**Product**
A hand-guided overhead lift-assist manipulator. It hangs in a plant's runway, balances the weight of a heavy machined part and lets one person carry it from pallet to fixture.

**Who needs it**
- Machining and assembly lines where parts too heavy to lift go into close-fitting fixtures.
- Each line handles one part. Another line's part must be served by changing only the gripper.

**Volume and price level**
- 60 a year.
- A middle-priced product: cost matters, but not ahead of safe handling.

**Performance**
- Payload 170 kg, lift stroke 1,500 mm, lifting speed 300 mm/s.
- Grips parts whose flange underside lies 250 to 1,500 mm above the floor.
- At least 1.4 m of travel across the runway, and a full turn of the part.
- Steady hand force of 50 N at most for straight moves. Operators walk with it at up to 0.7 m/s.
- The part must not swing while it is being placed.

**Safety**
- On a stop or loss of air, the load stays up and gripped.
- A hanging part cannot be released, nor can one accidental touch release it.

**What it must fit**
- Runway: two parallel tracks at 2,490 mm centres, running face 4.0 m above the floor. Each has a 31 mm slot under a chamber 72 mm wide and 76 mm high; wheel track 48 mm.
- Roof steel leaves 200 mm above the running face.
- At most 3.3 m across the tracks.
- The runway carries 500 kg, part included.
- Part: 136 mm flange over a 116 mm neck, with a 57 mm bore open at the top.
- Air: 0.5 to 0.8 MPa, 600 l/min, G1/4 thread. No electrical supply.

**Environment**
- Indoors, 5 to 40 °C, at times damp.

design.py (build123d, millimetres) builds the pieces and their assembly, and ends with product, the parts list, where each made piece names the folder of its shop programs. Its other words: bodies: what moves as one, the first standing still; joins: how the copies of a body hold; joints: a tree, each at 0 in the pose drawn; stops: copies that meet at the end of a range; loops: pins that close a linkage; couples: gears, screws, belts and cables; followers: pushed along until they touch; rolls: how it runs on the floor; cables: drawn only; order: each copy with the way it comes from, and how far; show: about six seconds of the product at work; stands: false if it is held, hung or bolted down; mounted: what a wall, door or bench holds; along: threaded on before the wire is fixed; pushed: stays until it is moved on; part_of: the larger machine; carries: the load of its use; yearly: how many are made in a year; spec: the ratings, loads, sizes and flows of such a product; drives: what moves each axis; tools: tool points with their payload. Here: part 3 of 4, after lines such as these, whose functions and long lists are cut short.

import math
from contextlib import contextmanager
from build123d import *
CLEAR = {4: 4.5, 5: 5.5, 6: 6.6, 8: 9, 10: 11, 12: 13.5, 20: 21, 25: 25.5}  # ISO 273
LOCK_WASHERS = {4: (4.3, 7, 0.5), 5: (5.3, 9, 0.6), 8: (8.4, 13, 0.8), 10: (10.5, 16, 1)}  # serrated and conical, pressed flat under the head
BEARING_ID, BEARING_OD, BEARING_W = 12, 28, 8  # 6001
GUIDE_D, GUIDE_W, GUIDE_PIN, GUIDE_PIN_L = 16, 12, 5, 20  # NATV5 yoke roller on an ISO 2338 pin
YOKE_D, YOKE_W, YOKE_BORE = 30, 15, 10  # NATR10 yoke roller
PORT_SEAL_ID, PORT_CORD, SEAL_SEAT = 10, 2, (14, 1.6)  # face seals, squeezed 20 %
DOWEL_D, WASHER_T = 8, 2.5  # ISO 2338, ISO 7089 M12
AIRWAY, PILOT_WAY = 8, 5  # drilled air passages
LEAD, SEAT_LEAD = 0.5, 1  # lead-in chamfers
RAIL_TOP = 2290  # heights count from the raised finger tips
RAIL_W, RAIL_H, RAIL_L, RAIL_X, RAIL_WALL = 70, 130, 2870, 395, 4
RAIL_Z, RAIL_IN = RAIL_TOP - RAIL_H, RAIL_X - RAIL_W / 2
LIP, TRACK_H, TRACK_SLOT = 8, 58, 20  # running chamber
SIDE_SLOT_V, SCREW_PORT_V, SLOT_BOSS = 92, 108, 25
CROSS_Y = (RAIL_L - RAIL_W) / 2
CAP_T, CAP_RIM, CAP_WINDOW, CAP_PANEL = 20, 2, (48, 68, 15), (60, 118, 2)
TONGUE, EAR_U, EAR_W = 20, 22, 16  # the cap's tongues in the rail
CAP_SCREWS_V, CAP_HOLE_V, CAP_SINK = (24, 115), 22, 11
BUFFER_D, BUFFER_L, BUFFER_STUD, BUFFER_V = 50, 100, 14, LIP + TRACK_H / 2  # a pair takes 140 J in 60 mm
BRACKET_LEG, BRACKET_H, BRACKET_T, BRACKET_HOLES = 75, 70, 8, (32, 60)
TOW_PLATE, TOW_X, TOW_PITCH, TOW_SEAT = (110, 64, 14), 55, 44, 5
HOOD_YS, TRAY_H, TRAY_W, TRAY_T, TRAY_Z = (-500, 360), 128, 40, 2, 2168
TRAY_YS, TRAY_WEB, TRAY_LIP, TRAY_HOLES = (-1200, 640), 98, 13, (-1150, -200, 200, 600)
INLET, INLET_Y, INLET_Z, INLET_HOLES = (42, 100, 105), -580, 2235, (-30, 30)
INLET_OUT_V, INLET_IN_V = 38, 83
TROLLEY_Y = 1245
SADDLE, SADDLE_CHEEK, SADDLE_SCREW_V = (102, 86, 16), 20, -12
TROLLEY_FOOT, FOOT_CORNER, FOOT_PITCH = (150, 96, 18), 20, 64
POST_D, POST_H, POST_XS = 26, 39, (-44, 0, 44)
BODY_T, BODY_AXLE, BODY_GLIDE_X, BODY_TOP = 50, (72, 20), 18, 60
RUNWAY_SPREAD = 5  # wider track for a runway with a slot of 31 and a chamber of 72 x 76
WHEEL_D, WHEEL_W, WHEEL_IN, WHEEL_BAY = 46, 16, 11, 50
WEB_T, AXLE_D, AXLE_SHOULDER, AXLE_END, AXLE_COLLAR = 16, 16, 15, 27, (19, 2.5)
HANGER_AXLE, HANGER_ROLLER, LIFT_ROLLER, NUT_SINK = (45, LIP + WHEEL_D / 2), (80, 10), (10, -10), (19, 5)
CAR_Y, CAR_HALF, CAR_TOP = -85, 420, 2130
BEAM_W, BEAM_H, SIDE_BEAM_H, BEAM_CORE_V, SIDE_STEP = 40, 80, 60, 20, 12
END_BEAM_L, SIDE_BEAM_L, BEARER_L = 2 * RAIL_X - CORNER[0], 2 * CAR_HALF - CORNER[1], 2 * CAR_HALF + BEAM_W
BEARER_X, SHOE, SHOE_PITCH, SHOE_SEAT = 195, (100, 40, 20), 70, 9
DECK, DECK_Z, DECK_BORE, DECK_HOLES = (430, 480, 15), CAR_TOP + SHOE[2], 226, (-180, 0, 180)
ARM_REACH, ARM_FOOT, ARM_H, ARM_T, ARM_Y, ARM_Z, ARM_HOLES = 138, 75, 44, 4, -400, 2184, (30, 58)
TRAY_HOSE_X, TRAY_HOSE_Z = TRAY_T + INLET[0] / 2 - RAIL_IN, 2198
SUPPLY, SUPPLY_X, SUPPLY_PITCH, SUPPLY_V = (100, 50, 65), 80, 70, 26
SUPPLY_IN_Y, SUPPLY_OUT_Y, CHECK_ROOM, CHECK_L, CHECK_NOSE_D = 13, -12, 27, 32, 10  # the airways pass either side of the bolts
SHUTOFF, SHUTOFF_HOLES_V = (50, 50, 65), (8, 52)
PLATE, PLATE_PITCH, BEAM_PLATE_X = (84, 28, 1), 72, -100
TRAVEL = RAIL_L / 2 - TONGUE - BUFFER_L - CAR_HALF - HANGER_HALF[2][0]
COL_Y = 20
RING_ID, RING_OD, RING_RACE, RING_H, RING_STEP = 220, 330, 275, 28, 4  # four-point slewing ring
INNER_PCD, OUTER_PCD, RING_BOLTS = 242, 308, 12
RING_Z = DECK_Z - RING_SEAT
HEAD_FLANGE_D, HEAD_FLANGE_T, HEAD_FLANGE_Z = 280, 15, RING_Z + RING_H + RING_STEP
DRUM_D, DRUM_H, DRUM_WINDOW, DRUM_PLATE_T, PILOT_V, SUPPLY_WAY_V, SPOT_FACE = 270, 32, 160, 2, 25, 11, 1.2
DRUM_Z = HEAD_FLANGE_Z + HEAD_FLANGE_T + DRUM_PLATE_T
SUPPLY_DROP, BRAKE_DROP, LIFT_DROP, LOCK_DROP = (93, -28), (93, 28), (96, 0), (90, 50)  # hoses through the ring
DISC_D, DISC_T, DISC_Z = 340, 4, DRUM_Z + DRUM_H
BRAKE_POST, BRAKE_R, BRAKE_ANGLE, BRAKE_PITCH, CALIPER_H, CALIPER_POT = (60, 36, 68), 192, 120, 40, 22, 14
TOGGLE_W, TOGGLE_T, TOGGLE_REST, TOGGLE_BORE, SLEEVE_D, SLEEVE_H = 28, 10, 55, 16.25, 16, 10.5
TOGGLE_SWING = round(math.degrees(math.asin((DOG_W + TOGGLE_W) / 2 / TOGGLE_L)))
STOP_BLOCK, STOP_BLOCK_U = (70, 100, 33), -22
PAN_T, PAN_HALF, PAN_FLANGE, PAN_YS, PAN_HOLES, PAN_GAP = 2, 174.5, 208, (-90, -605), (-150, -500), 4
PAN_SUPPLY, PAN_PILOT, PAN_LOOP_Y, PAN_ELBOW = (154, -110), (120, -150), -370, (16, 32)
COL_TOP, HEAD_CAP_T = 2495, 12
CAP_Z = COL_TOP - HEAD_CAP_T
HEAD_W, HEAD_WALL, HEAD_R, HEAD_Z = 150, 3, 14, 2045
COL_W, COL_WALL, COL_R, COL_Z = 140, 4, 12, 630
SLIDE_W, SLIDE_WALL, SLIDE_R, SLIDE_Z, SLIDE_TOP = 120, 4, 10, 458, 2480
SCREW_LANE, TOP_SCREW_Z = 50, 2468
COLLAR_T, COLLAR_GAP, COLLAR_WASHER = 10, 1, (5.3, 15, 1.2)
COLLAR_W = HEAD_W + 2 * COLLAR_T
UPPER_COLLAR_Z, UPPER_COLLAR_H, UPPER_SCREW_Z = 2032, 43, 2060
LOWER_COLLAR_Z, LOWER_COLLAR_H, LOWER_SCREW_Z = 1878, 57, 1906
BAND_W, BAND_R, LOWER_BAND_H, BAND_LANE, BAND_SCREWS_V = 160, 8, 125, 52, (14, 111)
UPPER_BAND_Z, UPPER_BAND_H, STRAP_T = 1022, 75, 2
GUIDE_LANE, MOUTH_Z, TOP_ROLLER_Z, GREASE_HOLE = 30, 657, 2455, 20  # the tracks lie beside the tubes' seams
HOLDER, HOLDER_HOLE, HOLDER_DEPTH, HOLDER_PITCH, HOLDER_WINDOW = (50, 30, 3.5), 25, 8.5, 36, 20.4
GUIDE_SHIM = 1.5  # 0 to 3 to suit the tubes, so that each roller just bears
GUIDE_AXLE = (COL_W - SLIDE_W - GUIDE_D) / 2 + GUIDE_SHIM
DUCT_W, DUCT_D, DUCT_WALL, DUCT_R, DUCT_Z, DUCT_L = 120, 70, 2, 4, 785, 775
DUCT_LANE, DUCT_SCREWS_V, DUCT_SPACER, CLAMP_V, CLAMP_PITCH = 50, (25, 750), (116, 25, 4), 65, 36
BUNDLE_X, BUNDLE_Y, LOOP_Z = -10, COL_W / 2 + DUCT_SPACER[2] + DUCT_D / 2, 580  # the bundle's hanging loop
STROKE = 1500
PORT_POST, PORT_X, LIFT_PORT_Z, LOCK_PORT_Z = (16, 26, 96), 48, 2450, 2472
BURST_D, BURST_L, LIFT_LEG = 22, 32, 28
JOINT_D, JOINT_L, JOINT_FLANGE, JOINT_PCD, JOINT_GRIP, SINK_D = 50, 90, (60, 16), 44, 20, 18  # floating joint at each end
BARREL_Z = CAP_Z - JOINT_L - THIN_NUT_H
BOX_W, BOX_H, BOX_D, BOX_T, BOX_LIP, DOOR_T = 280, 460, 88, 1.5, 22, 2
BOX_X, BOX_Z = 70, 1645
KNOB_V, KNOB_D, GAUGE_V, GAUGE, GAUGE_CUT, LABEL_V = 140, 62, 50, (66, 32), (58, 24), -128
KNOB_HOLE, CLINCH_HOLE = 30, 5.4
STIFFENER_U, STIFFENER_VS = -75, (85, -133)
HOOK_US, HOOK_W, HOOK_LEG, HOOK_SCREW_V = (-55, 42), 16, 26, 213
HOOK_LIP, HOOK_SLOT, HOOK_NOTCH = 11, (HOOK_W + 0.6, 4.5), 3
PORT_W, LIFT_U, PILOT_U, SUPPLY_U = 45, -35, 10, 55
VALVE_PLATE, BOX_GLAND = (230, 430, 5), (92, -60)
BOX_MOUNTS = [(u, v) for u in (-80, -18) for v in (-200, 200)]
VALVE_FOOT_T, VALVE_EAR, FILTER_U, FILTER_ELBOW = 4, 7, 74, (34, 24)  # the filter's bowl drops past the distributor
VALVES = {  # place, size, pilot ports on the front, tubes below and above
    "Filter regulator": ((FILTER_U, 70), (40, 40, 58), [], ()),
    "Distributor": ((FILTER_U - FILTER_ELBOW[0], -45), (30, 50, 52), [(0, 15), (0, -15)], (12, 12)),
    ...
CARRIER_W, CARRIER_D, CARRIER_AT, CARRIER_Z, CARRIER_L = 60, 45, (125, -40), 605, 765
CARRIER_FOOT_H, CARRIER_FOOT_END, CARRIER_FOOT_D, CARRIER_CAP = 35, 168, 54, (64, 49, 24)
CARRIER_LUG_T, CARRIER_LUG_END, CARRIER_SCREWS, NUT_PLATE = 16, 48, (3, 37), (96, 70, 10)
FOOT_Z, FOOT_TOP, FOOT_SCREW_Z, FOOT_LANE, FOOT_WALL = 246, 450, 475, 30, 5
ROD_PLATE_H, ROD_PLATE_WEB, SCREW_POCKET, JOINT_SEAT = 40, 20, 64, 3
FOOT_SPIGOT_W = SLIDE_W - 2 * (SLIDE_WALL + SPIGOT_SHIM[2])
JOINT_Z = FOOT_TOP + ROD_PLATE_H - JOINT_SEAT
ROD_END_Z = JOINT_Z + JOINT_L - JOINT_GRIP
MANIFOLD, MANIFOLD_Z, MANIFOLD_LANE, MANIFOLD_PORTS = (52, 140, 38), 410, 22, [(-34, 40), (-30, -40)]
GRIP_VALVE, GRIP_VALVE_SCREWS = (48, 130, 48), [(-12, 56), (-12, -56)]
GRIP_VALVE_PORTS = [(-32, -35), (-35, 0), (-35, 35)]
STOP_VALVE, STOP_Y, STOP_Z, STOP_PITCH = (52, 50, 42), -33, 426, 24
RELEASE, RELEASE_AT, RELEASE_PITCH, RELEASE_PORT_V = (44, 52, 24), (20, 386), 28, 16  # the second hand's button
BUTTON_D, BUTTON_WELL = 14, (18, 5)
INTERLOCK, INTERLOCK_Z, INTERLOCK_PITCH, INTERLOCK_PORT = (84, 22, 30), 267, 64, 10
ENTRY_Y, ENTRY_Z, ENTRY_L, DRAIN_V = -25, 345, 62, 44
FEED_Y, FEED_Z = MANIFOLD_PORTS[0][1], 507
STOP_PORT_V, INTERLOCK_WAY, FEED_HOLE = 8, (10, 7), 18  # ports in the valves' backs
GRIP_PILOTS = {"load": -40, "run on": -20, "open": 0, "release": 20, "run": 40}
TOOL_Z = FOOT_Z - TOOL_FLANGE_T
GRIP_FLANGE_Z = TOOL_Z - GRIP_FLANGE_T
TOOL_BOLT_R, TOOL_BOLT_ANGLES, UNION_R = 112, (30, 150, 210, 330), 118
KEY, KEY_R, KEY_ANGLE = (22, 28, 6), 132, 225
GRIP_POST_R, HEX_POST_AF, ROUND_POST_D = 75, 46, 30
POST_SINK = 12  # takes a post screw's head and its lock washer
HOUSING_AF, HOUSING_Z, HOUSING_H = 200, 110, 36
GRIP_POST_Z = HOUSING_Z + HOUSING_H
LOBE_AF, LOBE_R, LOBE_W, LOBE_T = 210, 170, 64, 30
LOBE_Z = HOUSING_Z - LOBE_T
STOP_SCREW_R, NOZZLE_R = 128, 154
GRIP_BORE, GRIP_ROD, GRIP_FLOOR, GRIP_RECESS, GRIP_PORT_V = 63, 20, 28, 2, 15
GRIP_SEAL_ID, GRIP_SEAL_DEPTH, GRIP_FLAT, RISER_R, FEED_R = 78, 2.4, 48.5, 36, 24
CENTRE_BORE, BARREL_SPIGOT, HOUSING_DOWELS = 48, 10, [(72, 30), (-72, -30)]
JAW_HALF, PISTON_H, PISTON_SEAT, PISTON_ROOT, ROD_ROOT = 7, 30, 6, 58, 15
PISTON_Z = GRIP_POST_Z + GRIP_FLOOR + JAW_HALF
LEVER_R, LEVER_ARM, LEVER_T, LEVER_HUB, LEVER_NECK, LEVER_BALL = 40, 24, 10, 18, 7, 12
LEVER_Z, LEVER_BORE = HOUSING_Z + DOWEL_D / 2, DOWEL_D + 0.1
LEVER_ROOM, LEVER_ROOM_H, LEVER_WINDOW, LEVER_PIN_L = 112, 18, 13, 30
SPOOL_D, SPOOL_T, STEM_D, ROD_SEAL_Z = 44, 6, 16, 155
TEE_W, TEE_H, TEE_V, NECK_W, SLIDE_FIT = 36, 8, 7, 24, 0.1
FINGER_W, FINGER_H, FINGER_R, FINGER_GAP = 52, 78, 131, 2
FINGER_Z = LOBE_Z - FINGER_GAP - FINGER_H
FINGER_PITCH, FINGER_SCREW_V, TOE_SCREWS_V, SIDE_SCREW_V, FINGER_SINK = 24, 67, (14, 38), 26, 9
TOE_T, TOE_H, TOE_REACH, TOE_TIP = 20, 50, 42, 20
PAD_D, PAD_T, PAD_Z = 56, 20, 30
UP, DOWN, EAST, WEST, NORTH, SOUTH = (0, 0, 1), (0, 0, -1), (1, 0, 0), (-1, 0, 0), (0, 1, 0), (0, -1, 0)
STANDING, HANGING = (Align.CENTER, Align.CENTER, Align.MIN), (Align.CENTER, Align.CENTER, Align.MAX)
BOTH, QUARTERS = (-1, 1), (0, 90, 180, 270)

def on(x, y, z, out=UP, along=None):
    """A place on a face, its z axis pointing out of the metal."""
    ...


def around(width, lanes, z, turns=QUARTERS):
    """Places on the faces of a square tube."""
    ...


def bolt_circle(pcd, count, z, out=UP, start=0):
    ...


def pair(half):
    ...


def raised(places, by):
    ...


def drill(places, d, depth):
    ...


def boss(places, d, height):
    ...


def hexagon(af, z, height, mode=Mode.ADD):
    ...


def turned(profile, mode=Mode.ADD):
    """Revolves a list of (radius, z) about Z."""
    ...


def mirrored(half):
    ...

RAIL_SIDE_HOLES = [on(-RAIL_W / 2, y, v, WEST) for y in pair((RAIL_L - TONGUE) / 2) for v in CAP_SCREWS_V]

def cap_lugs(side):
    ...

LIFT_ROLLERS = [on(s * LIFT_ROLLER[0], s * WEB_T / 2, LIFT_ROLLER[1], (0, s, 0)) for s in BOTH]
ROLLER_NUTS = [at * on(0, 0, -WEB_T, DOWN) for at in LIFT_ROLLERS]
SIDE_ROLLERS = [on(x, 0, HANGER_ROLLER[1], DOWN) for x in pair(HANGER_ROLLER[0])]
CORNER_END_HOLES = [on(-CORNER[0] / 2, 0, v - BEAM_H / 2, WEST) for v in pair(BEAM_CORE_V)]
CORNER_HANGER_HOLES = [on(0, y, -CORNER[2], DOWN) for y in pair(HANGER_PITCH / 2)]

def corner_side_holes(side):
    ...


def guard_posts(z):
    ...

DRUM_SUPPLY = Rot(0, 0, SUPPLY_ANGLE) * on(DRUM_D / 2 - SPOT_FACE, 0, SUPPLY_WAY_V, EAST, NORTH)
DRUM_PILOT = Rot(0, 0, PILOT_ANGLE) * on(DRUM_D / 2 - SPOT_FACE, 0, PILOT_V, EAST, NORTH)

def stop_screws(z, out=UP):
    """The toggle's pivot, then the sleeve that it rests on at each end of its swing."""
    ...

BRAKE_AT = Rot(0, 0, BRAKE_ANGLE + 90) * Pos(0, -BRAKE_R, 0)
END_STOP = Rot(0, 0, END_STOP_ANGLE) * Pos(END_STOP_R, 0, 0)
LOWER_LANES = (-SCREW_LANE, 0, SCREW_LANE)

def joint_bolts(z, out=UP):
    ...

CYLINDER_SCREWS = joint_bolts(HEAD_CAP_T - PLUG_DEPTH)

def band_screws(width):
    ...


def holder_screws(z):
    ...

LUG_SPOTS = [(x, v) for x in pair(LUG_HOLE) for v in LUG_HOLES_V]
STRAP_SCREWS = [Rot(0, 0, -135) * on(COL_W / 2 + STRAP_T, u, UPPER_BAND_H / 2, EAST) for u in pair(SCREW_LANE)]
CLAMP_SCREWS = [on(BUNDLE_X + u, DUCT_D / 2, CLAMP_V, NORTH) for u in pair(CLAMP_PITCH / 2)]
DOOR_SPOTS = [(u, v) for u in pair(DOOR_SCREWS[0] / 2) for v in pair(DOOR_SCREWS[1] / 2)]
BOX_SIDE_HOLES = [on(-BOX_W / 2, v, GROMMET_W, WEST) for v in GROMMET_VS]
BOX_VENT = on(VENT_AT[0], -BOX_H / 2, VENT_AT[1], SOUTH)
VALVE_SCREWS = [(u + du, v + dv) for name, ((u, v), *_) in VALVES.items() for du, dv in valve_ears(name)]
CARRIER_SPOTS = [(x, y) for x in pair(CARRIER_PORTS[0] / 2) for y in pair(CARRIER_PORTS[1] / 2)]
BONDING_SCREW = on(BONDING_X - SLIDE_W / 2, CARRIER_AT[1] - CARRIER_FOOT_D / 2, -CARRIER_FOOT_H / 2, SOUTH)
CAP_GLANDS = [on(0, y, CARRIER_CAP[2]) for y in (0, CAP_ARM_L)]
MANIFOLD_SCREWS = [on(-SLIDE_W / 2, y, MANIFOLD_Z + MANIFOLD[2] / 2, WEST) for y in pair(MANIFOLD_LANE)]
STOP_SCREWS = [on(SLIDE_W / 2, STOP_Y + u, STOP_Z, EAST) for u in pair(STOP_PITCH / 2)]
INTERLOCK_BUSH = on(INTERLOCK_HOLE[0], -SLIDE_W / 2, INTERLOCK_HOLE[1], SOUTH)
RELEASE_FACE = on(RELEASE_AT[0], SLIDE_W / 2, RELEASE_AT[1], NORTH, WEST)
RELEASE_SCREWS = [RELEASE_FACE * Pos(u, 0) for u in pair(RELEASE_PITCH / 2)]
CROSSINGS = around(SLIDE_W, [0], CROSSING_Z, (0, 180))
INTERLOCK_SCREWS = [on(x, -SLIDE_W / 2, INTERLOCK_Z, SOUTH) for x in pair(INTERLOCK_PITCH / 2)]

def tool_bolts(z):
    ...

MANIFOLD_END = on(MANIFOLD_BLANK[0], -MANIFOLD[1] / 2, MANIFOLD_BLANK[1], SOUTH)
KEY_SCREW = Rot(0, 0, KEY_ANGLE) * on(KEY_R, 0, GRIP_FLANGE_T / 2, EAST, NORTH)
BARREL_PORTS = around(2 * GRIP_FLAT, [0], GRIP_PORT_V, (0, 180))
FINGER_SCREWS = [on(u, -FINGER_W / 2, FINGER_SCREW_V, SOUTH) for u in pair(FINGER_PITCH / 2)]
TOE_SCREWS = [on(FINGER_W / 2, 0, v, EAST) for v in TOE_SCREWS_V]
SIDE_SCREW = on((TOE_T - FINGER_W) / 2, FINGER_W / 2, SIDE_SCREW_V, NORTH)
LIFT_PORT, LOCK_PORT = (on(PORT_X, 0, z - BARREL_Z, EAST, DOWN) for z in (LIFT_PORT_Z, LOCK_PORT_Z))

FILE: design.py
def make_load_regulator():
    """z = 0 is the door's inner face."""
    with BuildPart() as p:
        Box(36, 36, 36, align=HANGING)
        Cylinder(KNOB_HOLE / 2, DOOR_T + 8, align=STANDING)
        Cylinder(10, DOOR_T + 14, align=STANDING)
        hexagon(6, DOOR_T + 8, 6, Mode.SUBTRACT)
        drill([on(-18, 0, -10, WEST), on(18, 0, -10, EAST), on(0, -18, -10, SOUTH)], 4, 6)
    return p.part


def make_regulator_ring():
    with BuildPart() as p:
        turned([(KNOB_HOLE / 2, 0), (KNOB_D / 2, 0), (KNOB_D / 2, 4), (KNOB_D / 2 - 3, 7), (23, 7), (21, 10), (KNOB_HOLE / 2, 10)])
        drill([on(20, 0, 10)], 6, 6)  # for a pin spanner
    return p.part


def make_gauge():
    """Edgewise panel gauge; z = 0 is the door's outer face."""
    with BuildPart() as p:
        Box(*GAUGE, 3, align=STANDING)
        with BuildSketch():
            RectangleRounded(GAUGE_CUT[0] - 0.2, GAUGE_CUT[1] - 0.2, 2)
        extrude(amount=-26)
        with Locations((0, 0, 3)):
            Box(GAUGE[0] - 20, GAUGE[1] - 18, 2, mode=Mode.SUBTRACT)
        with BuildSketch(Plane.XZ):  # its two catches
            Polygon(*mirrored([(GAUGE_CUT[0] / 2 - 0.5, -DOOR_T - 6), (GAUGE_CUT[0] / 2 + 0.5, -DOOR_T)]), align=None)
        extrude(amount=5, both=True)
        drill([on(0, GAUGE_CUT[1] / 2, -DOOR_T - 10, NORTH)], 4, 6)
    return p.part


def make_shutoff_valve():
    w, d, h = SHUTOFF
    with BuildPart() as p:
        Box(w, d, h, align=(Align.MIN, Align.CENTER, Align.MIN))
        chamfer(p.edges().filter_by(Axis.Y).group_by(Axis.X)[-1], 3)
        with Locations((w / 2, -d / 2, h / 2)):  # the lockable slide
            Box(18, 16, h - 12)
        drill([on(w, SUPPLY_OUT_Y, v, EAST) for v in SHUTOFF_HOLES_V], CLEAR[5], w)
        drill([on(0, SUPPLY_OUT_Y, SUPPLY_V, WEST)], AIRWAY, w / 2)
        drill([on(0, SUPPLY_OUT_Y, SUPPLY_V, WEST)], *SEAL_SEAT)
        drill([on(w / 2, d / 2, SUPPLY_V, NORTH)], 12, 16)
    return p.part


def sunk_buttons(places):
    """Push buttons that lie under the face, where no knock reaches them."""
    drill(places, *BUTTON_WELL)
    boss(raised(places, -BUTTON_WELL[1]), BUTTON_D, BUTTON_WELL[1] - 1)


def make_release_button():
    w, h, t = RELEASE
    with BuildPart() as p:
        Box(w, h, t, align=STANDING)
        fillet(p.edges().filter_by(Axis.Z), 4)
        sunk_buttons([on(0, 0, t)])
        drill([on(u, 0, t) for u in pair(RELEASE_PITCH / 2)], CLEAR[5], t)
        drill([on(0, v, 0, DOWN) for v in (-RELEASE_PORT_V, 0, RELEASE_PORT_V)], 4, 8)
    return p.part


def make_grip_valve():
    w, l, h = GRIP_VALVE
    with BuildPart() as p:
        Box(w, l, h, align=(Align.MAX, Align.CENTER, Align.MAX))
        fillet(p.edges().filter_by(Axis.Z), 4)
        sunk_buttons([on(-w, y, -h / 2, WEST) for y in pair(42)])  # grip and release
        drill([on(x, y, 0) for x, y in GRIP_VALVE_SCREWS], CLEAR[5], h)
        drill([on(x, y, 0) for x, y in MANIFOLD_PORTS], AIRWAY, 10)
        drill([on(x, y, 0) for x, y in MANIFOLD_PORTS], *SEAL_SEAT)
        drill([on(0, y, -h / 2, EAST) for y in GRIP_PILOTS.values()], 4, 8)
        drill([on(x, y, -h, DOWN) for x, y in GRIP_VALVE_PORTS], 10, 12)
    return p.part


def make_stop_valve():
    w, l, h = STOP_VALVE
    with BuildPart() as p:
        Box(w, l, h, align=(Align.MIN, Align.CENTER, Align.CENTER))
        fillet(p.edges().filter_by(Axis.Z), 4)
        boss([on(w - 8, -l / 2 + 8, -h / 2, DOWN)], 5, 26)  # toggle
        drill([on(w, y, 0, EAST) for y in pair(STOP_PITCH / 2)], CLEAR[5], w)
        drill([on(0, 0, v, WEST) for v in pair(STOP_PORT_V)], 4, 8)
        drill([on(w / 2, 0, h / 2)], 10, 8)  # exhaust
    return p.part


def make_interlock_valve():
    w, d, h = INTERLOCK
    with BuildPart() as p:
        Box(w, d, h, align=(Align.CENTER, Align.MAX, Align.CENTER))
        fillet(p.edges().filter_by(Axis.Z), 3)
        drill([on(x, 0, 0, NORTH) for x in pair(INTERLOCK_PITCH / 2)], CLEAR[5], d)
        drill([on(INTERLOCK_PORT, -d / 2, h / 2)], 5, 8)
        drill([on(x, 0, INTERLOCK_WAY[1], NORTH) for x in pair(INTERLOCK_WAY[0])], 4, 7)
    return p.part


# ---- Placing: each copy gets its place, its body and its step of the assembly at once
PLACES, BODIES, JOINS, JOINTS, COUPLES, LOOPS, ORDER = {}, {"bridge": []}, [], [], [], [], []
BENCH = [ORDER]
COL, CAR = Pos(0, COL_Y, 0), Pos(0, CAR_Y, 0)
BOX = COL * on(BOX_X, -COL_W / 2, BOX_Z, SOUTH, EAST)


def xyz(v):
    return [round(c, 4) + 0.0 for c in v]


def axis_of(at, local=UP):
    return xyz((at * Pos(*local)).position - at.position)


def enter(piece, body, places):
    known = PLACES.setdefault(piece, [])
    names = [f"{piece}-{len(known) + k + 1}" for k in range(len(places))]
    known += places
    BODIES.setdefault(body, []).extend(names)
    return names


def step(names, way, travel):
    BENCH[-1].append({"put": names, "from": list(way), "travel": travel})


def fit(piece, body, places, travel=60, way=None):
    """The copies come from `way`, or else each along its own z axis."""
    names, ways = enter(piece, body, places), {}
    for name, at in zip(names, places):
        ways.setdefault(tuple(way or axis_of(at)), []).append(name)
    for w, together in ways.items():
        step(together, w, travel)
    return names


def fit_round_corner(piece, body, at, *moves):
    """One copy with no straight way in; the moves lead from its place outward."""
    names = enter(piece, body, [at])
    BENCH[-1].append({"put": names, "path": [list(m) for m in moves]})
    return names


def screws(kind, d, length, body, places, grip=0):
    return fit(f"{kind} screw M{d}x{length}", body, raised(places, grip), length + 15)


def locked_screws(kind, d, length, body, places, grip=0):
    """Screws that clamp less than their diameter hardly stretch: a sprung lock washer keeps their preload."""
    fit(f"Lock washer M{d}", body, raised(places, grip), 15)
    return screws(kind, d, length, body, places, grip + LOCK_WASHERS[d][2])


def slot_nuts(body, places, middle, length):
    """Nuts slide into a profile from its nearer end."""
    for at in sorted(places, key=lambda p: abs((p.position - middle.position).dot(Vector(axis_of(p, EAST))))):
        along = Vector(axis_of(at, EAST))
        off = (at.position - middle.position).dot(along)
        fit("Slot nut", body, [at], length / 2 - abs(off) + 20, xyz(along * math.copysign(1, off)))


def join(how, names, other):
    JOINS.extend([name, other, how] for name in names)


def bushes(body, wall, places, piece="Hose bush"):
    join("snap", fit(piece, body, places, 15), wall)


def within(frame, places):
    return [frame * at for at in places]


def joint(name, kind, parent, at, axis, **more):
    JOINTS.append({"name": name, "type": kind, "on": parent, "moves": name, "at": xyz(at.position), "axis": list(axis), **more})


@contextmanager
def group(name, way, travel, lifted=0):
    """Built aside; `lifted`: it comes in so much too high, and is let down."""
    BENCH.append([])
    yield
    ORDER.append({"group": name, "steps": BENCH.pop()})
    if lifted:
        BENCH[-1].append({"put": ["@" + name], "path": [[0, 0, lifted], xyz(Vector(way) * travel)]})
    else:
        step(["@" + name], way, travel)


def wheel_sets(body, carrier, frame, axle, rail=None):
    """Two axles pressed through a trolley, a wheel on a ball bearing at each end; without a rail they run in the runway."""
    piece, spread = ("Axle", 0) if rail else ("Bridge axle", RUNWAY_SPREAD)
    for x in pair(axle[0]):
        shaft = fit(piece, body, [frame * on(x, 0, axle[1], NORTH)])
        join("press", shaft, carrier)
        for side in BOTH:
            hub = frame * on(x, side * spread, axle[1], (0, side, 0), DOWN)
            name, out = f"wheel {len(PLACES.get('Wheel', [])) + 1}", axis_of(hub)
            with group(name, out, 40):
                wheel = fit("Wheel", name, raised([hub], WHEEL_IN))
                outer = enter("Bearing outer ring", name, raised([hub], AXLE_SHOULDER))
                step(outer + enter("Bearing inner ring", body, raised([hub], AXLE_SHOULDER)), out, 20)
            join("press", outer, wheel[0])
            join("snap", fit("Axle clip", body, raised([hub], AXLE_SHOULDER + BEARING_W + 0.05), 20), shaft[0])
            joint(name, "hinge", body, hub * Pos(0, 0, AXLE_SHOULDER + BEARING_W / 2), axis_of(frame, NORTH))
            if rail:
                COUPLES.append({"follows": name, "drive": body, "between": [rail, wheel[0]], "friction": True})

def guide_rollers(body, width, z):
    """Eight idle needle rollers, each pinned in its holder and shimmed on the tube's face, without preload."""
    seats = raised(within(COL, around(width, pair(GUIDE_LANE), z)), GUIDE_SHIM)
    for seat in seats:
        name, hub = f"roller {len(PLACES.get('Roller holder', [])) + 1}", seat * on(0, 0, -GUIDE_AXLE, NORTH)
        with group(name, axis_of(seat), 20):
            holder = fit("Roller holder", body, [seat])[0]
            step(enter("Guide roller", name, [hub]) + enter("Guide race", body, [hub]), axis_of(seat), 20)
            join("press", fit("Roller pin", body, raised([hub], -GUIDE_PIN_L / 2), 30), holder)
            fit("Guide shim", body, raised([seat], -GUIDE_SHIM), 20, axis_of(seat, DOWN))
        joint(name, "hinge", body, hub, axis_of(hub))
    screws("Countersunk", 4, 10, body, [seat * at for seat in seats for at in holder_screws(HOLDER[2])])


def rating_plates(body, places):
    fit("Rating plate", body, places)
    locked_screws("Button", 4, 8, body, [at * Pos(u, 0) for at in places for u in pair(PLATE_PITCH / 2)], PLATE[2])


RAILS = [Rot(0, 0, a) * Pos(-RAIL_X, 0, RAIL_Z) for a in (0, 180)]
CROSSES = [Rot(0, 0, a) * Pos(-CROSS_Y, 0, RAIL_Z) for a in (90, 270)]
RAIL_BRACKET_SLOTS = [on(RAIL_W / 2, s * (RAIL_L / 2 - RAIL_W - u), SIDE_SLOT_V, EAST, NORTH) for s in BOTH for u in BRACKET_HOLES]
CROSS_BRACKET_SLOTS = [on(RAIL_W / 2, s * (RAIL_IN - u), SIDE_SLOT_V, EAST, NORTH) for s in BOTH for u in BRACKET_HOLES]
TROLLEY_SLOTS = [on(0, y + v, RAIL_H, UP, NORTH) for y in pair(TROLLEY_Y) for v in pair(FOOT_PITCH / 2)]
TOW_SLOTS = [on(TOW_X + u, -CROSS_Y, RAIL_TOP, UP, EAST) for u in pair(TOW_PITCH / 2)]
INLET_OUT = on(TRAY_HOSE_X, INLET_Y + INLET[1] / 2, INLET_Z + INLET_OUT_V, NORTH)
SUPPLY_AT = CAR * Pos(SUPPLY_X, -CAR_HALF, CAR_TOP - BEAM_H - SUPPLY[2])
SUPPLY_IN = SUPPLY_AT * on(-SUPPLY[0] / 2, SUPPLY_IN_Y, SUPPLY_V, WEST)
SUPPLY_OUT = SUPPLY_AT * on(SUPPLY[0] / 2, SUPPLY_OUT_Y, SUPPLY_V, EAST)
CALIPER_AT = COL * BRAKE_AT * Pos(0, 0, DECK_Z + BRAKE_POST[2])
PAN_SLOTS = [COL * on(x, y, DECK_Z + BEAM_H, UP, NORTH) for x in pair(BEARER_X) for y in PAN_HOLES]


def fit_cross_member(k):
    with group(f"cross member {k + 1}", UP, 150):
        fit("Cross member", "bridge", [CROSSES[k]])
        slot_nuts("bridge", within(CROSSES[k], CROSS_BRACKET_SLOTS) + ([] if k else TOW_SLOTS), CROSSES[k], 2 * RAIL_IN)


def fit_brackets(k):
    corners = [CROSSES[k] * Pos(RAIL_W / 2, y, SIDE_SLOT_V) * Rot(0, 0, a) for y, a in ((-RAIL_IN, 0), (RAIL_IN, -90))]
    fit("Corner bracket", "bridge", corners, RAIL_H + 10, DOWN)
    on_rails = [at for rail in RAILS for at in within(rail, RAIL_BRACKET_SLOTS) if (at.position.Y > 0) == bool(k)]
    screws("Cap", 8, 20, "bridge", on_rails + within(CROSSES[k], CROSS_BRACKET_SLOTS), BRACKET_T)


def build_bridge():
    b = "bridge"
    tray = [RAILS[0] * on(RAIL_W / 2, y, SIDE_SLOT_V, EAST, NORTH) for y in TRAY_HOLES]
    inlet = [RAILS[0] * on(RAIL_W / 2, INLET_Y + y, SIDE_SLOT_V, EAST, NORTH) for y in INLET_HOLES]
    for k, rail in enumerate(RAILS):
        fit("Rail", b, [rail], 150)
        slot_nuts(b, within(rail, RAIL_BRACKET_SLOTS + TROLLEY_SLOTS) + ([] if k else tray + inlet), rail, RAIL_L)
        if k == 0:
            fit_cross_member(0)
    fit_brackets(0)
    fit("Tow plate", b, [Pos(TOW_X, -CROSS_Y, RAIL_TOP)])
    locked_screws("Cap", 8, 16, b, TOW_SLOTS, TOW_SEAT)
    fit("Hose tray", b, [Pos(-RAIL_IN, 0, TRAY_Z)], way=EAST)
    locked_screws("Cap", 8, 12, b, tray, TRAY_T)
    fit("Inlet block", b, [Pos(TRAY_HOSE_X, INLET_Y, INLET_Z)], way=EAST)
    screws("Cap", 8, 55, b, inlet, TRAY_T + INLET[0])
    fit("Port plug", b, [Pos(TRAY_HOSE_X, INLET_Y, INLET_Z + INLET[2])])
    fit("Fitting 12", b, [INLET_OUT], 20)
    for k, at in enumerate(rail * Pos(0, y, RAIL_H) for rail in RAILS for y in pair(TROLLEY_Y)):
        foot = Pos(at.position) * Pos(0, 0, SADDLE[2])
        top = foot * Pos(0, 0, TROLLEY_FOOT[2] + POST_H)
        fit("Trolley saddle", b, [at])
        with group(f"bridge trolley {k + 1}", UP, 60):
            wheel_sets(b, fit("Trolley body", b, [top])[0], top, BODY_AXLE)
            fit("Roof glide", b, [top * Pos(x, 0, BODY_TOP) for x in pair(BODY_GLIDE_X)], 30)
            fit("Side roller", b, [top * Pos(x, 0, -YOKE_W) for x in POST_XS[::2]], way=DOWN)
            fit("Roller post", b, [top * Pos(x, 0, -POST_H) for x in POST_XS[::2]], way=DOWN)
            fit("Trolley post", b, [top * Pos(POST_XS[1], 0, -POST_H)], way=DOWN)
            fit("Trolley foot", b, [foot], way=DOWN)
            screws("Cap", 10, 65, b, [foot * on(x, 0, 11, DOWN) for x in POST_XS])
        fit("Lock nut M8", b, [at * on(-SADDLE[0] / 2, 0, SADDLE_SCREW_V, WEST)], 20)  # jams the screw whose tip bears on the rail
        screws("Cap", 8, 25, b, [at * on(-RAIL_W / 2, 0, SADDLE_SCREW_V, WEST)], 25)
    screws("Cap", 8, 45, b, [at for rail in RAILS for at in within(rail, TROLLEY_SLOTS)], SADDLE[2] + TROLLEY_FOOT[2])


def build_carriage():
    b = "carriage"
    sides = [CAR * Rot(0, 0, a) for a in (0, 180)]
    shoes = [CAR * Pos(x, y, CAR_TOP) for x in pair(BEARER_X) for y in pair(CAR_HALF)]
    shoe_slots = [at * on(u, 0, 0, UP, EAST) for at in shoes for u in pair(SHOE_PITCH / 2)]
    supply_slots = [SUPPLY_AT * on(u, 0, SUPPLY[2], DOWN, EAST) for u in pair(SUPPLY_PITCH / 2)]
    deck_slots = [COL * on(x, y, DECK_Z, DOWN, NORTH) for x in pair(BEARER_X) for y in DECK_HOLES]
    arm_slots = [on(-BEARER_X - BEAM_W / 2, ARM_Y + u, DECK_Z + BEAM_H / 2 + BEAM_CORE_V, WEST, NORTH) for u in ARM_HOLES]
    for end in BOTH:
        beam = CAR * Pos(0, end * CAR_HALF, CAR_TOP - BEAM_H / 2) * Rot(0, 0, -90 * end)
        corners = [side * Pos(-RAIL_X, s * CAR_HALF, CAR_TOP) for side, s in zip(sides, (end, -end))]
        with group("rear end" if end > 0 else "front end", (0, end, 0), 60):
            fit("End beam", b, [beam])
            slot_nuts(b, [at for at in shoe_slots + supply_slots if (at.position.Y - CAR_Y) * end > 0], beam, END_BEAM_L)
            for at in corners:
                fit("Corner block", b, [at], way=axis_of(at, WEST))
                screws("Cap", 8, 80, b, within(at, CORNER_END_HOLES))
        if end < 0:
            fit("Side beam", b, [side * Pos(RAIL_X - SIDE_STEP, 0, CAR_TOP - SIDE_STEP - BEAM_H / 2) for side in sides], way=NORTH)
            rating_plates(b, [CAR * on(BEAM_PLATE_X, -CAR_HALF - BEAM_W / 2, CAR_TOP - BEAM_H / 2 + v, SOUTH, EAST) for v in pair(BEAM_CORE_V)])
        screws("Cap", 8, 90, b, [hole for at, s in zip(corners, (end, -end)) for hole in within(at, corner_side_holes(s))])
    for k, side in enumerate(sides):
        for y in pair(CAR_HALF):
            at = side * Pos(-RAIL_X, y, RAIL_Z) * Rot(0, 0, 90)
            with group(f"carriage trolley {len(PLACES.get('Hanger plate', [])) + 1}", UP, 60):
                plate = fit("Hanger plate", b, [at])[0]
                fit("Stud roller", b, within(at, LIFT_ROLLERS + ([] if k else SIDE_ROLLERS)), 30)  # the near rail alone guides sideways
                fit("Nut M8", b, within(at, raised(ROLLER_NUTS, -NUT_SINK[1])), 20)
                wheel_sets(b, plate, at, HANGER_AXLE, f"Rail-{k + 1}")
            screws("Cap", 8, 110, b, within(side * Pos(-RAIL_X, y, CAR_TOP), CORNER_HANGER_HOLES))
    for s in BOTH:
        bearer = CAR * Pos(s * BEARER_X, 0, DECK_Z + BEAM_H / 2) * Rot(0, 0, 90 - 90 * s)
        own = [at for at in shoes if at.position.X * s > 0]
        seats = [at * on(0, 0, SHOE[2], DOWN, NORTH) for at in own]
        with group("far bearer" if s > 0 else "near bearer", UP, 60):
            fit("Bearer", b, [bearer])
            slot_nuts(b, seats + [at for at in deck_slots + arm_slots + PAN_SLOTS if at.position.X * s > 0], bearer, BEARER_L)
            fit("Bearer shoe", b, own, way=DOWN)
            screws("Cap", 8, 20, b, seats, SHOE_SEAT)
    screws("Cap", 8, 30, b, shoe_slots, SHOE[2])
    fit("Deck", b, [COL * Pos(0, 0, DECK_Z - DECK[2])], way=DOWN)
    screws("Cap", 8, 25, b, deck_slots, DECK[2])
    bushes(b, "Deck-1", [COL * Pos(*PAN_SUPPLY, DECK_Z)], "Deck bush")
    fit("Hose arm", b, [Pos(-BEARER_X - BEAM_W / 2, ARM_Y, ARM_Z) * Rot(0, 0, 90)])
    bushes(b, "Hose arm-1", [on(TRAY_HOSE_X, ARM_Y, TRAY_HOSE_Z, SOUTH)])
    locked_screws("Cap", 8, 14, b, arm_slots, ARM_T)
    fit("Supply block", b, [SUPPLY_AT], way=DOWN)
    screws("Cap", 8, 75, b, supply_slots, SUPPLY[2])
    fit("Fitting 12", b, [SUPPLY_IN])
    fit("Check valve", b, [SUPPLY_AT * on(0, -SUPPLY[1] / 2, SUPPLY_V, SOUTH)])
    fit("Port seal", b, raised([SUPPLY_OUT], SEAL_SEAT[1] / 2))
    fit("Shutoff valve", b, [SUPPLY_AT * Pos(SUPPLY[0] / 2, 0, 0)], way=EAST)
    screws("Cap", 5, 60, b, [SUPPLY_AT * on(SUPPLY[0] / 2, SUPPLY_OUT_Y, v, EAST) for v in SHUTOFF_HOLES_V], SHUTOFF[0])


def close_bridge():
    b = "bridge"
    fit_cross_member(1)
    fit_brackets(1)
    for k, at in enumerate(on(x, s * RAIL_L / 2, RAIL_Z, (0, s, 0), (-s, 0, 0)) for x in pair(RAIL_X) for s in BOTH):
        side = 1 if at.position.X * at.position.Y > 0 else -1
        with group(f"end cap {k + 1}", axis_of(at), TONGUE + BUFFER_L + 20):
            fit("Left end cap" if side > 0 else "Right end cap", b, [at])
            fit("Buffer", b, [at * on(0, BUFFER_V, -TONGUE, DOWN)])
        screws("Cap", 6, 20, b, [at * Pos(0, SCREW_PORT_V, CAP_T - CAP_SINK)])
        screws("Button", 4, 10, b, within(at, cap_lugs(side)))
    locked_screws("Button", 5, 12, b, [at for rail in RAILS for at in within(rail, RAIL_SIDE_HOLES)])


def level(z):
    return COL * Pos(0, 0, z)


def build_swivel():
    b, c = "swivel", "carriage"
    step(enter("Slewing ring outer race", c, [level(RING_Z)]) + enter("Slewing ring inner race", b, [level(RING_Z + RING_STEP)]), UP, 150)
    screws("Cap", 10, 30, c, within(COL, bolt_circle(OUTER_PCD, RING_BOLTS, DECK_Z - DECK[2], DOWN)))
    with group("head", UP, 260):
        tube = fit("Head tube", b, [level(HEAD_Z)])[0]
        join("weld", fit("Head flange", b, [level(HEAD_FLANGE_Z)], 170, DOWN) + fit("Head cap", b, [level(CAP_Z)]), tube)  # MAG
    fit("Drum plate", b, [level(DRUM_Z - DRUM_PLATE_T)], 330)
    with group("hose drum", UP, 330):
        fit("Hose drum", b, [level(DRUM_Z)])
        fit("Fitting 12", b, [COL * on(*SUPPLY_DROP, DRUM_Z, DOWN)])
        fit("Pilot fitting", b, [COL * on(*BRAKE_DROP, DRUM_Z, DOWN)])
        fit("Drum elbow", b, [level(DRUM_Z) * DRUM_SUPPLY])
        fit("Pilot elbow", b, [level(DRUM_Z) * DRUM_PILOT])
    fit("Brake disc", b, [level(DISC_Z)], 290)
    bushes(b, "Brake disc-1", [COL * Pos(*LIFT_DROP, DISC_Z + DISC_T)], "Lift bush")
    bushes(b, "Brake disc-1", [COL * Pos(*LOCK_DROP, DISC_Z + DISC_T)], "Pilot bush")
    screws("Cap", 10, 70, b, within(COL, bolt_circle(INNER_PCD, RING_BOLTS, DISC_Z)), DISC_T)
    fit("Guard post", c, within(COL, guard_posts(DECK_Z)), 100)
    fit("Brake post", c, [level(DECK_Z) * BRAKE_AT], 90)
    fit("Brake caliper", c, [CALIPER_AT], 45, axis_of(CALIPER_AT, SOUTH))
    screws("Cap", 8, 100, c, [CALIPER_AT * Pos(x, 0, CALIPER_H) for x in pair(BRAKE_PITCH / 2)])
    stop = level(DECK_Z) * END_STOP
    sleeves = within(stop, stop_screws(STOP_BLOCK[2]))
    with group("end stop", NORTH, 60):
        fit("Stop block", c, [stop])
        fit("Stop sleeve", c, sleeves, 20)
        fit("Stop toggle", "toggle", raised([stop], STOP_BLOCK[2]), 20)
    fit("Washer M10", c, raised(sleeves, SLEEVE_H), 10)
    screws("Cap", 10, 80, c, sleeves, SLEEVE_H + 2)
    fit("Nut M10", c, within(stop, stop_screws(-DECK[2], DOWN)), 20)
    with group("hose pan", UP, 60):
        pan = fit("Hose pan", c, [level(DRUM_Z)])[0]
        fit("Pan elbow", c, [COL * on(*PAN_SUPPLY, DRUM_Z, UP, SOUTH)])
        fit("Thin nut M20", c, [COL * on(*PAN_SUPPLY, DRUM_Z - PAN_T, DOWN)], 20)
        bushes(c, pan, [COL * Pos(*PAN_PILOT, DRUM_Z)], "Pan pilot bush")
    locked_screws("Button", 8, 12, c, PAN_SLOTS, PAN_T)


def on_faces(width, z, turns=QUARTERS):
    return [COL * Rot(0, 0, a) * on(width / 2, 0, z, EAST, NORTH) for a in turns]


def fit_collar(piece, z, lanes, screw_z):
    fit(piece, "swivel", on_faces(HEAD_W, z), 20)
    places = within(COL, around(COLLAR_W, lanes, screw_z))
    fit("Collar washer", "swivel", places, 10)
    screws("Button", 5, 20, "swivel", places, COLLAR_WASHER[2])


def build_column():
    """The cylinder hangs the load on the welded head, and lines itself up between two floating joints; the column only guides, and its screws keep out of the rollers' lanes."""
    b, s = "swivel", "lift"
    with group("column", DOWN, 480):
        column = fit("Column", b, [level(COL_Z)])[0]
        join("glue", fit("Column shim", b, within(COL, around(COL_W, pair(SCREW_LANE), UPPER_SCREW_Z)), 10), column)
    screws("Button", 5, 10, b, within(COL, around(HEAD_W, pair(SCREW_LANE), TOP_SCREW_Z)))
    fit_collar("Upper collar", UPPER_COLLAR_Z, pair(SCREW_LANE), UPPER_SCREW_Z)
    for piece, turns in (("Narrow splice plate", (90, 270)), ("Wide splice plate", (0, 180))):
        fit(piece, b, on_faces(COL_W, LOWER_COLLAR_Z, turns), 30, DOWN)
    fit_collar("Lower collar", LOWER_COLLAR_Z, LOWER_LANES, LOWER_SCREW_Z)
    with group("lift cylinder", DOWN, CAP_Z - COL_Z + 20):
        step(enter("Lift cylinder barrel", b, [level(BARREL_Z)]) + enter("Lift cylinder rod", s, [level(ROD_END_Z)]), UP, 60)
        fit("Thin nut M20", s, [level(JOINT_Z + JOINT_L)], way=DOWN)
        fit("Floating joint", s, [level(JOINT_Z)], way=DOWN)
        fit("Thin nut M20", b, [level(BARREL_Z)])
        fit("Floating joint", b, [COL * on(0, 0, CAP_Z, DOWN, EAST)], way=UP)
    screws("Countersunk", 8, 20, b, within(level(CAP_Z), CYLINDER_SCREWS))
    join("rests", fit("Cap plug", b, [level(COL_TOP)]), "Head cap-1")
    fit("Burst valve", b, [level(BARREL_Z) * LIFT_PORT])
    fit("Lift elbow", b, raised([level(BARREL_Z) * LIFT_PORT], BURST_L))
    fit("Lock elbow", b, [COL * on(PORT_X, 0, LOCK_PORT_Z, EAST, NORTH)])
    with group("slide", DOWN, SLIDE_TOP - FOOT_TOP + 10):
        fit("Slide", s, [level(SLIDE_Z)])
        guide_rollers(s, SLIDE_W, TOP_ROLLER_Z)
    guide_rollers(b, COL_W, MOUTH_Z)
    front, rear = (level(UPPER_BAND_Z) * Rot(0, 0, a) for a in (-45, 135))
    fit("Rear strap", b, [rear], 120, axis_of(rear, SOUTH))
    locked_screws("Button", 5, 8, b, within(rear, STRAP_SCREWS))
    fit("Front strap", b, [front], 120, axis_of(front, SOUTH))
    locked_screws("Button", 5, 12, b, [front * on(x, 0, v, SOUTH) for x, v in LUG_SPOTS], STRAP_T)
    fit("Nut M5", b, [front * on(x, STRAP_T, v, NORTH) for x, v in LUG_SPOTS], 10)
    fit("Band standoff", b, within(COL, band_screws(COL_W)), 20)
    for a in (0, 180):
        fit("Lower band", b, [level(COL_Z) * Rot(0, 0, a)], 120, axis_of(Rot(0, 0, a - 45), SOUTH))
    locked_screws("Button", 5, 8, b, within(COL, band_screws(BAND_W)))
    fit("Duct spacer", b, [COL * on(0, COL_W / 2, DUCT_Z + v, NORTH, EAST) for v in DUCT_SCREWS_V])
    duct = COL * Pos(0, BUNDLE_Y, DUCT_Z)
    fit("Duct", b, [duct], way=NORTH)
    fit("Button screw M5x12", b, [duct * on(x, DUCT_WALL - DUCT_D / 2, v, NORTH) for x in pair(DUCT_LANE) for v in DUCT_SCREWS_V], 90)
    fit("Hose clamp", b, [duct * on(BUNDLE_X, DUCT_D / 2 - DUCT_WALL, CLAMP_V, SOUTH, EAST)], 100, DOWN)
    locked_screws("Button", 5, 12, b, within(duct, CLAMP_SCREWS))


def build_box():
    b, front, outside = "swivel", BOX_T + VALVE_PLATE[2], BOX_D + DOOR_T
    with group("box", SOUTH, 60):
        box = fit("Box", b, [BOX])[0]
        for u, v in DOOR_SPOTS:
            join("press", fit_round_corner("Clinch nut M4", b, BOX * on(u, v, BOX_D - BOX_T, DOWN), (0, 10, 0), (-u / 2, 0, 0), (0, -40, 0)), box)
        join("snap", fit("Grommet", b, within(BOX, BOX_SIDE_HOLES + [on(PILOT_U, BOX_H / 2, PORT_W, NORTH)]), 20), box)
        join("snap", fit("Exhaust vent", b, [BOX * BOX_VENT], 20), box)
        with group("valve plate", SOUTH, 120):
            fit("Valve plate", b, [BOX * Pos(0, 0, BOX_T)])
            for name, (spot, *_) in VALVES.items():
                fit(name, b, [BOX * Pos(*spot, front)])
            screws("Cap", 4, 8, b, [BOX * Pos(u, v, front) for u, v in VALVE_SCREWS], VALVE_FOOT_T)
        for elbow, nut, u, leg in (("Box lift elbow", "Gland nut", LIFT_U, EAST), ("Box elbow", "Thin nut M20", SUPPLY_U, DOWN)):
            fit(elbow, b, [BOX * on(u, BOX_H / 2, PORT_W, NORTH, leg)])
            fit(nut, b, [BOX * on(u, BOX_H / 2 - BOX_T, PORT_W, SOUTH, EAST)], 20)
        fit("Gland", b, [BOX * on(*BOX_GLAND, 0, DOWN)])
        fit("Gland nut", b, [BOX * Pos(*BOX_GLAND, BOX_T)], 100)
    fit("Button screw M5x12", b, [BOX * Pos(u, v, front) for u, v in BOX_MOUNTS], 100)
    with group("door", SOUTH, 60, HOOK_LIP - DOOR_T + LEAD):
        door = fit("Door", b, [BOX * Pos(0, 0, BOX_D)])[0]
        fit("Door stiffener", b, [BOX * Pos(STIFFENER_U, sum(STIFFENER_VS) / 2, BOX_D)], way=NORTH)
        locked_screws("Cap", 5, 8, b, [BOX * Pos(STIFFENER_U, v, outside) for v in STIFFENER_VS])
        fit("Load regulator", b, [BOX * Pos(0, KNOB_V, BOX_D)], way=NORTH)
        fit("Regulator ring", b, [BOX * Pos(0, KNOB_V, outside)])
        join("snap", fit("Gauge", b, [BOX * Pos(0, GAUGE_V, outside)]), door)
        rating_plates(b, [BOX * Pos(0, LABEL_V, outside)])
        fit("Door hook", b, [BOX * on(u, BOX_H / 2 + DOOR_T, outside + DOOR_T, EAST, SOUTH) for u in HOOK_US], way=UP)
        locked_screws("Button", 5, 12, b, [BOX * Pos(u, HOOK_SCREW_V, outside) for u in HOOK_US], DOOR_T)
        fit("Nut M5", b, [BOX * on(u, HOOK_SCREW_V, BOX_D, DOWN) for u in HOOK_US], 20)
    locked_screws("Button", 4, 8, b, [BOX * Pos(u, v, outside) for u, v in DOOR_SPOTS])


MANIFOLD_AT = COL * Pos(-SLIDE_W / 2, 0, MANIFOLD_Z)
CARRIER_TOP = CARRIER_Z + CARRIER_L + CARRIER_CAP[2]
INTERLOCK_IN = COL * Pos(INTERLOCK_PORT, -(SLIDE_W + INTERLOCK[1]) / 2, INTERLOCK_Z + INTERLOCK[2] / 2)


def build_foot():
    b, face, under = "lift", SLIDE_W / 2, CARRIER_Z - CARRIER_FOOT_H
    carrier = COL * Pos(*CARRIER_AT, 0)
    with group("hose carrier", EAST, 120):
        fit("Hose carrier", b, raised([carrier], CARRIER_Z))
        fit("Carrier foot", b, [COL * Pos(face, 0, CARRIER_Z)], way=DOWN)
        fit("Carrier cap", b, raised([carrier], CARRIER_Z + CARRIER_L))
        screws("Cap", 6, 40, b, [carrier * on(x, y, under, DOWN) for x, y in CARRIER_SPOTS], -7)
        screws("Cap", 6, 30, b, [carrier * on(x, y, CARRIER_TOP) for x, y in CARRIER_SPOTS], -7)
        fit("Gland", b, [carrier * on(0, 0, under, DOWN)] + within(carrier * Pos(0, 0, CARRIER_Z + CARRIER_L), CAP_GLANDS))
        screws("Button", 4, 8, b, [COL * Pos(face, 0, CARRIER_Z) * BONDING_SCREW])
    fit("Nut plate", b, [COL * on(face - SLIDE_WALL - NUT_PLATE[2], 0, CARRIER_Z - CARRIER_FOOT_H / 2, EAST, NORTH)], 190, DOWN)
    screws("Cap", 8, 30, b, [COL * on(face, y, CARRIER_Z - CARRIER_FOOT_H / 2, EAST) for y in CARRIER_SCREWS], CARRIER_LUG_T)
    with group("foot", DOWN, 70):
        tube = fit("Foot tube", b, [level(FOOT_Z)])[0]
        join("weld", fit("Rod plate", b, [level(FOOT_TOP)]) + fit("Tool flange", b, [level(TOOL_Z)], way=DOWN), tube)  # MAG
        join("glue", fit("Spigot shim", b, within(COL, around(FOOT_SPIGOT_W, pair(FOOT_LANE), FOOT_SCREW_Z)), 10), "Rod plate-1")
    locked_screws("Button", 8, 16, b, within(COL, around(SLIDE_W, pair(FOOT_LANE), FOOT_SCREW_Z)))
    bushes(b, tube, within(COL, CROSSINGS), "Foot bush")
    bushes(b, tube, [COL * INTERLOCK_BUSH], "Foot pilot bush")
    bushes(b, "Slide-1", [COL * on(-face, FEED_Y, FEED_Z, WEST)])
    fit("Cap screw M8x30", b, within(COL, joint_bolts(FOOT_TOP + ROD_PLATE_H - ROD_PLATE_WEB, DOWN)), FOOT_TOP - TOOL_Z + 60)  # through the tool register


def build_controls():
    b, face = "lift", SLIDE_W / 2
    with group("grip valve", WEST, 60):
        fit("Manifold", b, [MANIFOLD_AT])
        screws("Button", 8, 12, b, [MANIFOLD_AT * MANIFOLD_END])
        fit("Pilot fitting", b, [MANIFOLD_AT * on(0, FEED_Y, MANIFOLD[2] / 2, EAST)])
        fit("Port seal", b, [MANIFOLD_AT * on(x, y, -SEAL_SEAT[1] / 2, DOWN) for x, y in MANIFOLD_PORTS])
        fit("Grip valve", b, [MANIFOLD_AT], way=DOWN)
        screws("Cap", 5, 60, b, [MANIFOLD_AT * on(x, y, 0, DOWN) for x, y in GRIP_VALVE_SCREWS], GRIP_VALVE[2])
        for piece, spot in zip(("Fitting 10", "Silencer"), MANIFOLD_PORTS):
            fit(piece, b, [MANIFOLD_AT * Pos(*spot, MANIFOLD[2])])
    screws("Cap", 5, 60, b, within(COL, MANIFOLD_SCREWS), MANIFOLD[0])
    fit("Stop valve", b, [COL * Pos(face, STOP_Y, STOP_Z)], way=EAST)
    screws("Cap", 5, 60, b, within(COL, STOP_SCREWS), STOP_VALVE[0])
    fit("Release button", b, [COL * RELEASE_FACE])
    screws("Cap", 5, 30, b, within(COL, RELEASE_SCREWS), RELEASE[2])
    fit("Interlock valve", b, [COL * Pos(0, -face, INTERLOCK_Z)], 90, SOUTH)
    screws("Cap", 5, 30, b, within(COL, INTERLOCK_SCREWS), INTERLOCK[1])
    fit("Pilot fitting", b, [INTERLOCK_IN], 20)
    fit("Hose entry", b, [COL * on(face, ENTRY_Y, ENTRY_Z, EAST, DOWN)])

def build_gripper():
    """It is built upside down, so that levers and pins lie in their seats until the lobed plate shuts them in."""
    b = "lift"
    arms = [COL * Rot(0, 0, a) for a in QUARTERS]
    housing = fit("Lever housing", b, [level(HOUSING_Z)])[0]
    join("press", fit("Dowel 8x24", b, [COL * Pos(x, y, HOUSING_Z - 8) for x, y in HOUSING_DOWELS], way=DOWN), housing)
    fit("Grip barrel", b, [level(GRIP_POST_Z)])
    with group("lever set", DOWN, 100):
        fit("Grip rod", "grip", [level(LEVER_Z)])
        fit("Rod seal", "grip", [level(ROD_SEAL_Z)])
        for k, arm in enumerate(arms, 1):
            pivot = arm * on(LEVER_R, 0, LEVER_Z, SOUTH, EAST)
            fit("Lever", f"lever {k}", [pivot], 30, axis_of(arm, EAST))
            fit("Lever pin", b, raised([pivot], -LEVER_PIN_L / 2), 22)
            joint(f"lever {k}", "hinge", b, pivot, axis_of(pivot))
    with group("lobed plate", DOWN, 80):
        fit("Lobed plate", b, [level(LOBE_Z)])
        for k, arm in enumerate(arms, 1):
            fit("Slider", f"jaw {k}", raised([arm], LOBE_Z), LOBE_R, axis_of(arm, EAST))
        keepers = within(COL, bolt_circle(2 * STOP_SCREW_R, 4, HOUSING_Z))
        fit("Washer M12", b, keepers, 10)
        screws("Cap", 12, 20, b, keepers, WASHER_T)
    join("rests", fit("Jaw spring", b, [level(GRIP_POST_Z + GRIP_FLOOR)]), "Grip barrel-1")  # shuts the jaws when the air is gone
    with group("piston", UP, 60):
        fit("Grip piston", "grip", [level(PISTON_Z)])
        fit("Piston seal", "grip", [level(PISTON_Z + PISTON_H / 2)])
        fit("Port seal", "grip", [level(PISTON_Z + PISTON_SEAT + SEAL_SEAT[1] / 2)], way=DOWN)
    screws("Cap", 8, 30, "grip", [level(PISTON_Z + PISTON_H)], -9)
    fit("Barrel seal", b, [level(GRIP_FLANGE_Z + GRIP_RECESS - GRIP_SEAL_DEPTH / 2)])
    posts = within(COL, bolt_circle(2 * GRIP_POST_R, 4, GRIP_POST_Z, start=45))
    fit("Hex post", b, [at * Rot(0, 0, 30) for at in posts[::2]], 90)
    fit("Round post", b, posts[1::2], 90)
    screws("Cap", 10, 70, b, within(COL, bolt_circle(2 * GRIP_POST_R, 4, LOBE_Z, DOWN, 45)), -11)
    fit("Fitting 10", b, within(level(GRIP_POST_Z), BARREL_PORTS) + [COL * Pos(-NOZZLE_R, 0, HOUSING_Z)])
    fit("Gripper flange", b, [level(GRIP_FLANGE_Z)])
    locked_screws("Cap", 10, 25, b, within(COL, bolt_circle(2 * GRIP_POST_R, 4, TOOL_Z, start=45)), -POST_SINK)
    fit("Flange key", b, [level(GRIP_FLANGE_Z) * KEY_SCREW])
    locked_screws("Button", 8, 20, b, [level(GRIP_FLANGE_Z) * KEY_SCREW], KEY[2])
    fit("Fitting 10", b, [COL * on(x, 0, z, out) for x in pair(UNION_R) for z, out in ((TOOL_Z, UP), (GRIP_FLANGE_Z, DOWN))])
    fit("Centre pad", "grip", [level(PAD_Z)], way=DOWN)
    screws("Cap", 8, 25, "grip", [COL * on(0, 0, PAD_Z, DOWN)], -9)
    for k, arm in enumerate(arms, 1):
        jaw, finger = f"jaw {k}", arm * Pos(FINGER_R, 0, FINGER_Z)
        with group(f"finger {k}", DOWN, 60):
            fit("Finger", jaw, [finger])
            fit("Toe", jaw, [finger * Pos(TOE_T - FINGER_W / 2, 0, 0)], way=axis_of(arm, WEST))
            screws("Cap", 8, 35, jaw, within(finger, TOE_SCREWS), -FINGER_SINK)
            fit("Nut M10", jaw, [finger * SIDE_SCREW], 20)
            screws("Cap", 10, 25, jaw, [finger * SIDE_SCREW], 25 - (FINGER_W - NECK_W + SLIDE_FIT) / 2)
        screws("Cap", 8, 40, jaw, within(finger, FINGER_SCREWS), -FINGER_SINK)
        joint(jaw, "slide", b, arm * Pos(FINGER_R, 0, LOBE_Z + TEE_V), axis_of(arm, EAST), range=list(pair(JAW_HALF)))
        for body, r, z, along in (("grip", LEVER_R - LEVER_ARM, LEVER_Z, axis_of(arm, EAST)), (jaw, LEVER_R, LEVER_Z - LEVER_ARM, list(UP))):
            LOOPS.append({"between": [body, f"lever {k}"], "type": "slot", "at": xyz((arm * Pos(r, 0, z)).position), "axis": axis_of(arm, SOUTH), "along": along})


joint("carriage", "slide", "bridge", CAR * Pos(0, 0, RAIL_Z + LIP), NORTH, range=[-TRAVEL - CAR_Y, TRAVEL - CAR_Y])
joint("swivel", "hinge", "carriage", level(RING_Z + RING_H / 2), UP, range=[-180, 180])
joint("toggle", "hinge", "carriage", level(DECK_Z + STOP_BLOCK[2] + TOGGLE_T / 2) * END_STOP, UP, range=list(pair(TOGGLE_SWING)))
joint("lift", "slide", "swivel", level(MOUTH_Z), UP, range=[-STROKE, 0])
joint("grip", "slide", "lift", level(PISTON_Z), UP, range=list(pair(JAW_HALF)))
build_bridge()
with group("carriage", NORTH, RAIL_L / 2 + CAR_HALF + 220):
    build_carriage()
close_bridge()
build_swivel()
build_column()
build_box()
build_foot()
with group("gripper", DOWN, 60):
    build_gripper()
fit("Washer M12", "lift", within(COL, tool_bolts(FOOT_Z)), 20)
screws("Cap", 12, 30, "lift", within(COL, tool_bolts(FOOT_Z)), WASHER_T)
build_controls()


# ---- Hoses
def run(body, frame, *points):
    return [(body, (frame * Pos(*p)).position) for p in points]


def stub(body, at, length, lead):
    """Out of a fitting's mouth, straight on to the first bend."""
    return run(body, at, (0, 0, length), (0, 0, length + lead))


def hose(d, finish, *runs, radius=None):
    """A hose along corner points; each corner is a bend of three diameters' radius, or of the one given."""
    corners = [c for r in runs for c in r]
    ways = [(b - a).normalized() for (_, a), (_, b) in zip(corners, corners[1:])]
    through = [(*corners[0], ways[0])]
    for (body, at), into, out in zip(corners[1:], ways, ways[1:]):
        reach = (radius or 3.05 * d) * math.tan(math.radians(into.get_angle(out)) / 2)
        through += [(body, at - into * reach, into), (body, at + out * reach, out)] if reach > 0.5 else [(body, at, out)]
    through.append((*corners[-1], ways[-1]))
    return {"d": d, "finish": finish, "through": [[body, xyz(at), xyz(way)] for body, at, way in through]}


def main_port(name, side):
    (u, v), (_, h, _), pilots, _ = VALVES[name]
    du, dv = (0, h / 2) if pilots else FILTER_ELBOW
    return (u + side * du, v + side * dv, PORT_W)


def on_drum(d, v, start):
    """Round the hose drum, from an angle to its -x side."""
    return [point for a in range(start, 181, 15) for point in run("swivel", level(DRUM_Z + v) * Rot(0, 0, a), ((DRUM_D + d) / 2 + 2, 0, 0))]


def pilot_port(name, k, height=74):
    (u, v), (_, _, t), pilots, _ = VALVES[name]
    return [(u + pilots[k][0], v + pilots[k][1], w) for w in (BOX_T + VALVE_PLATE[2] + t, height)]
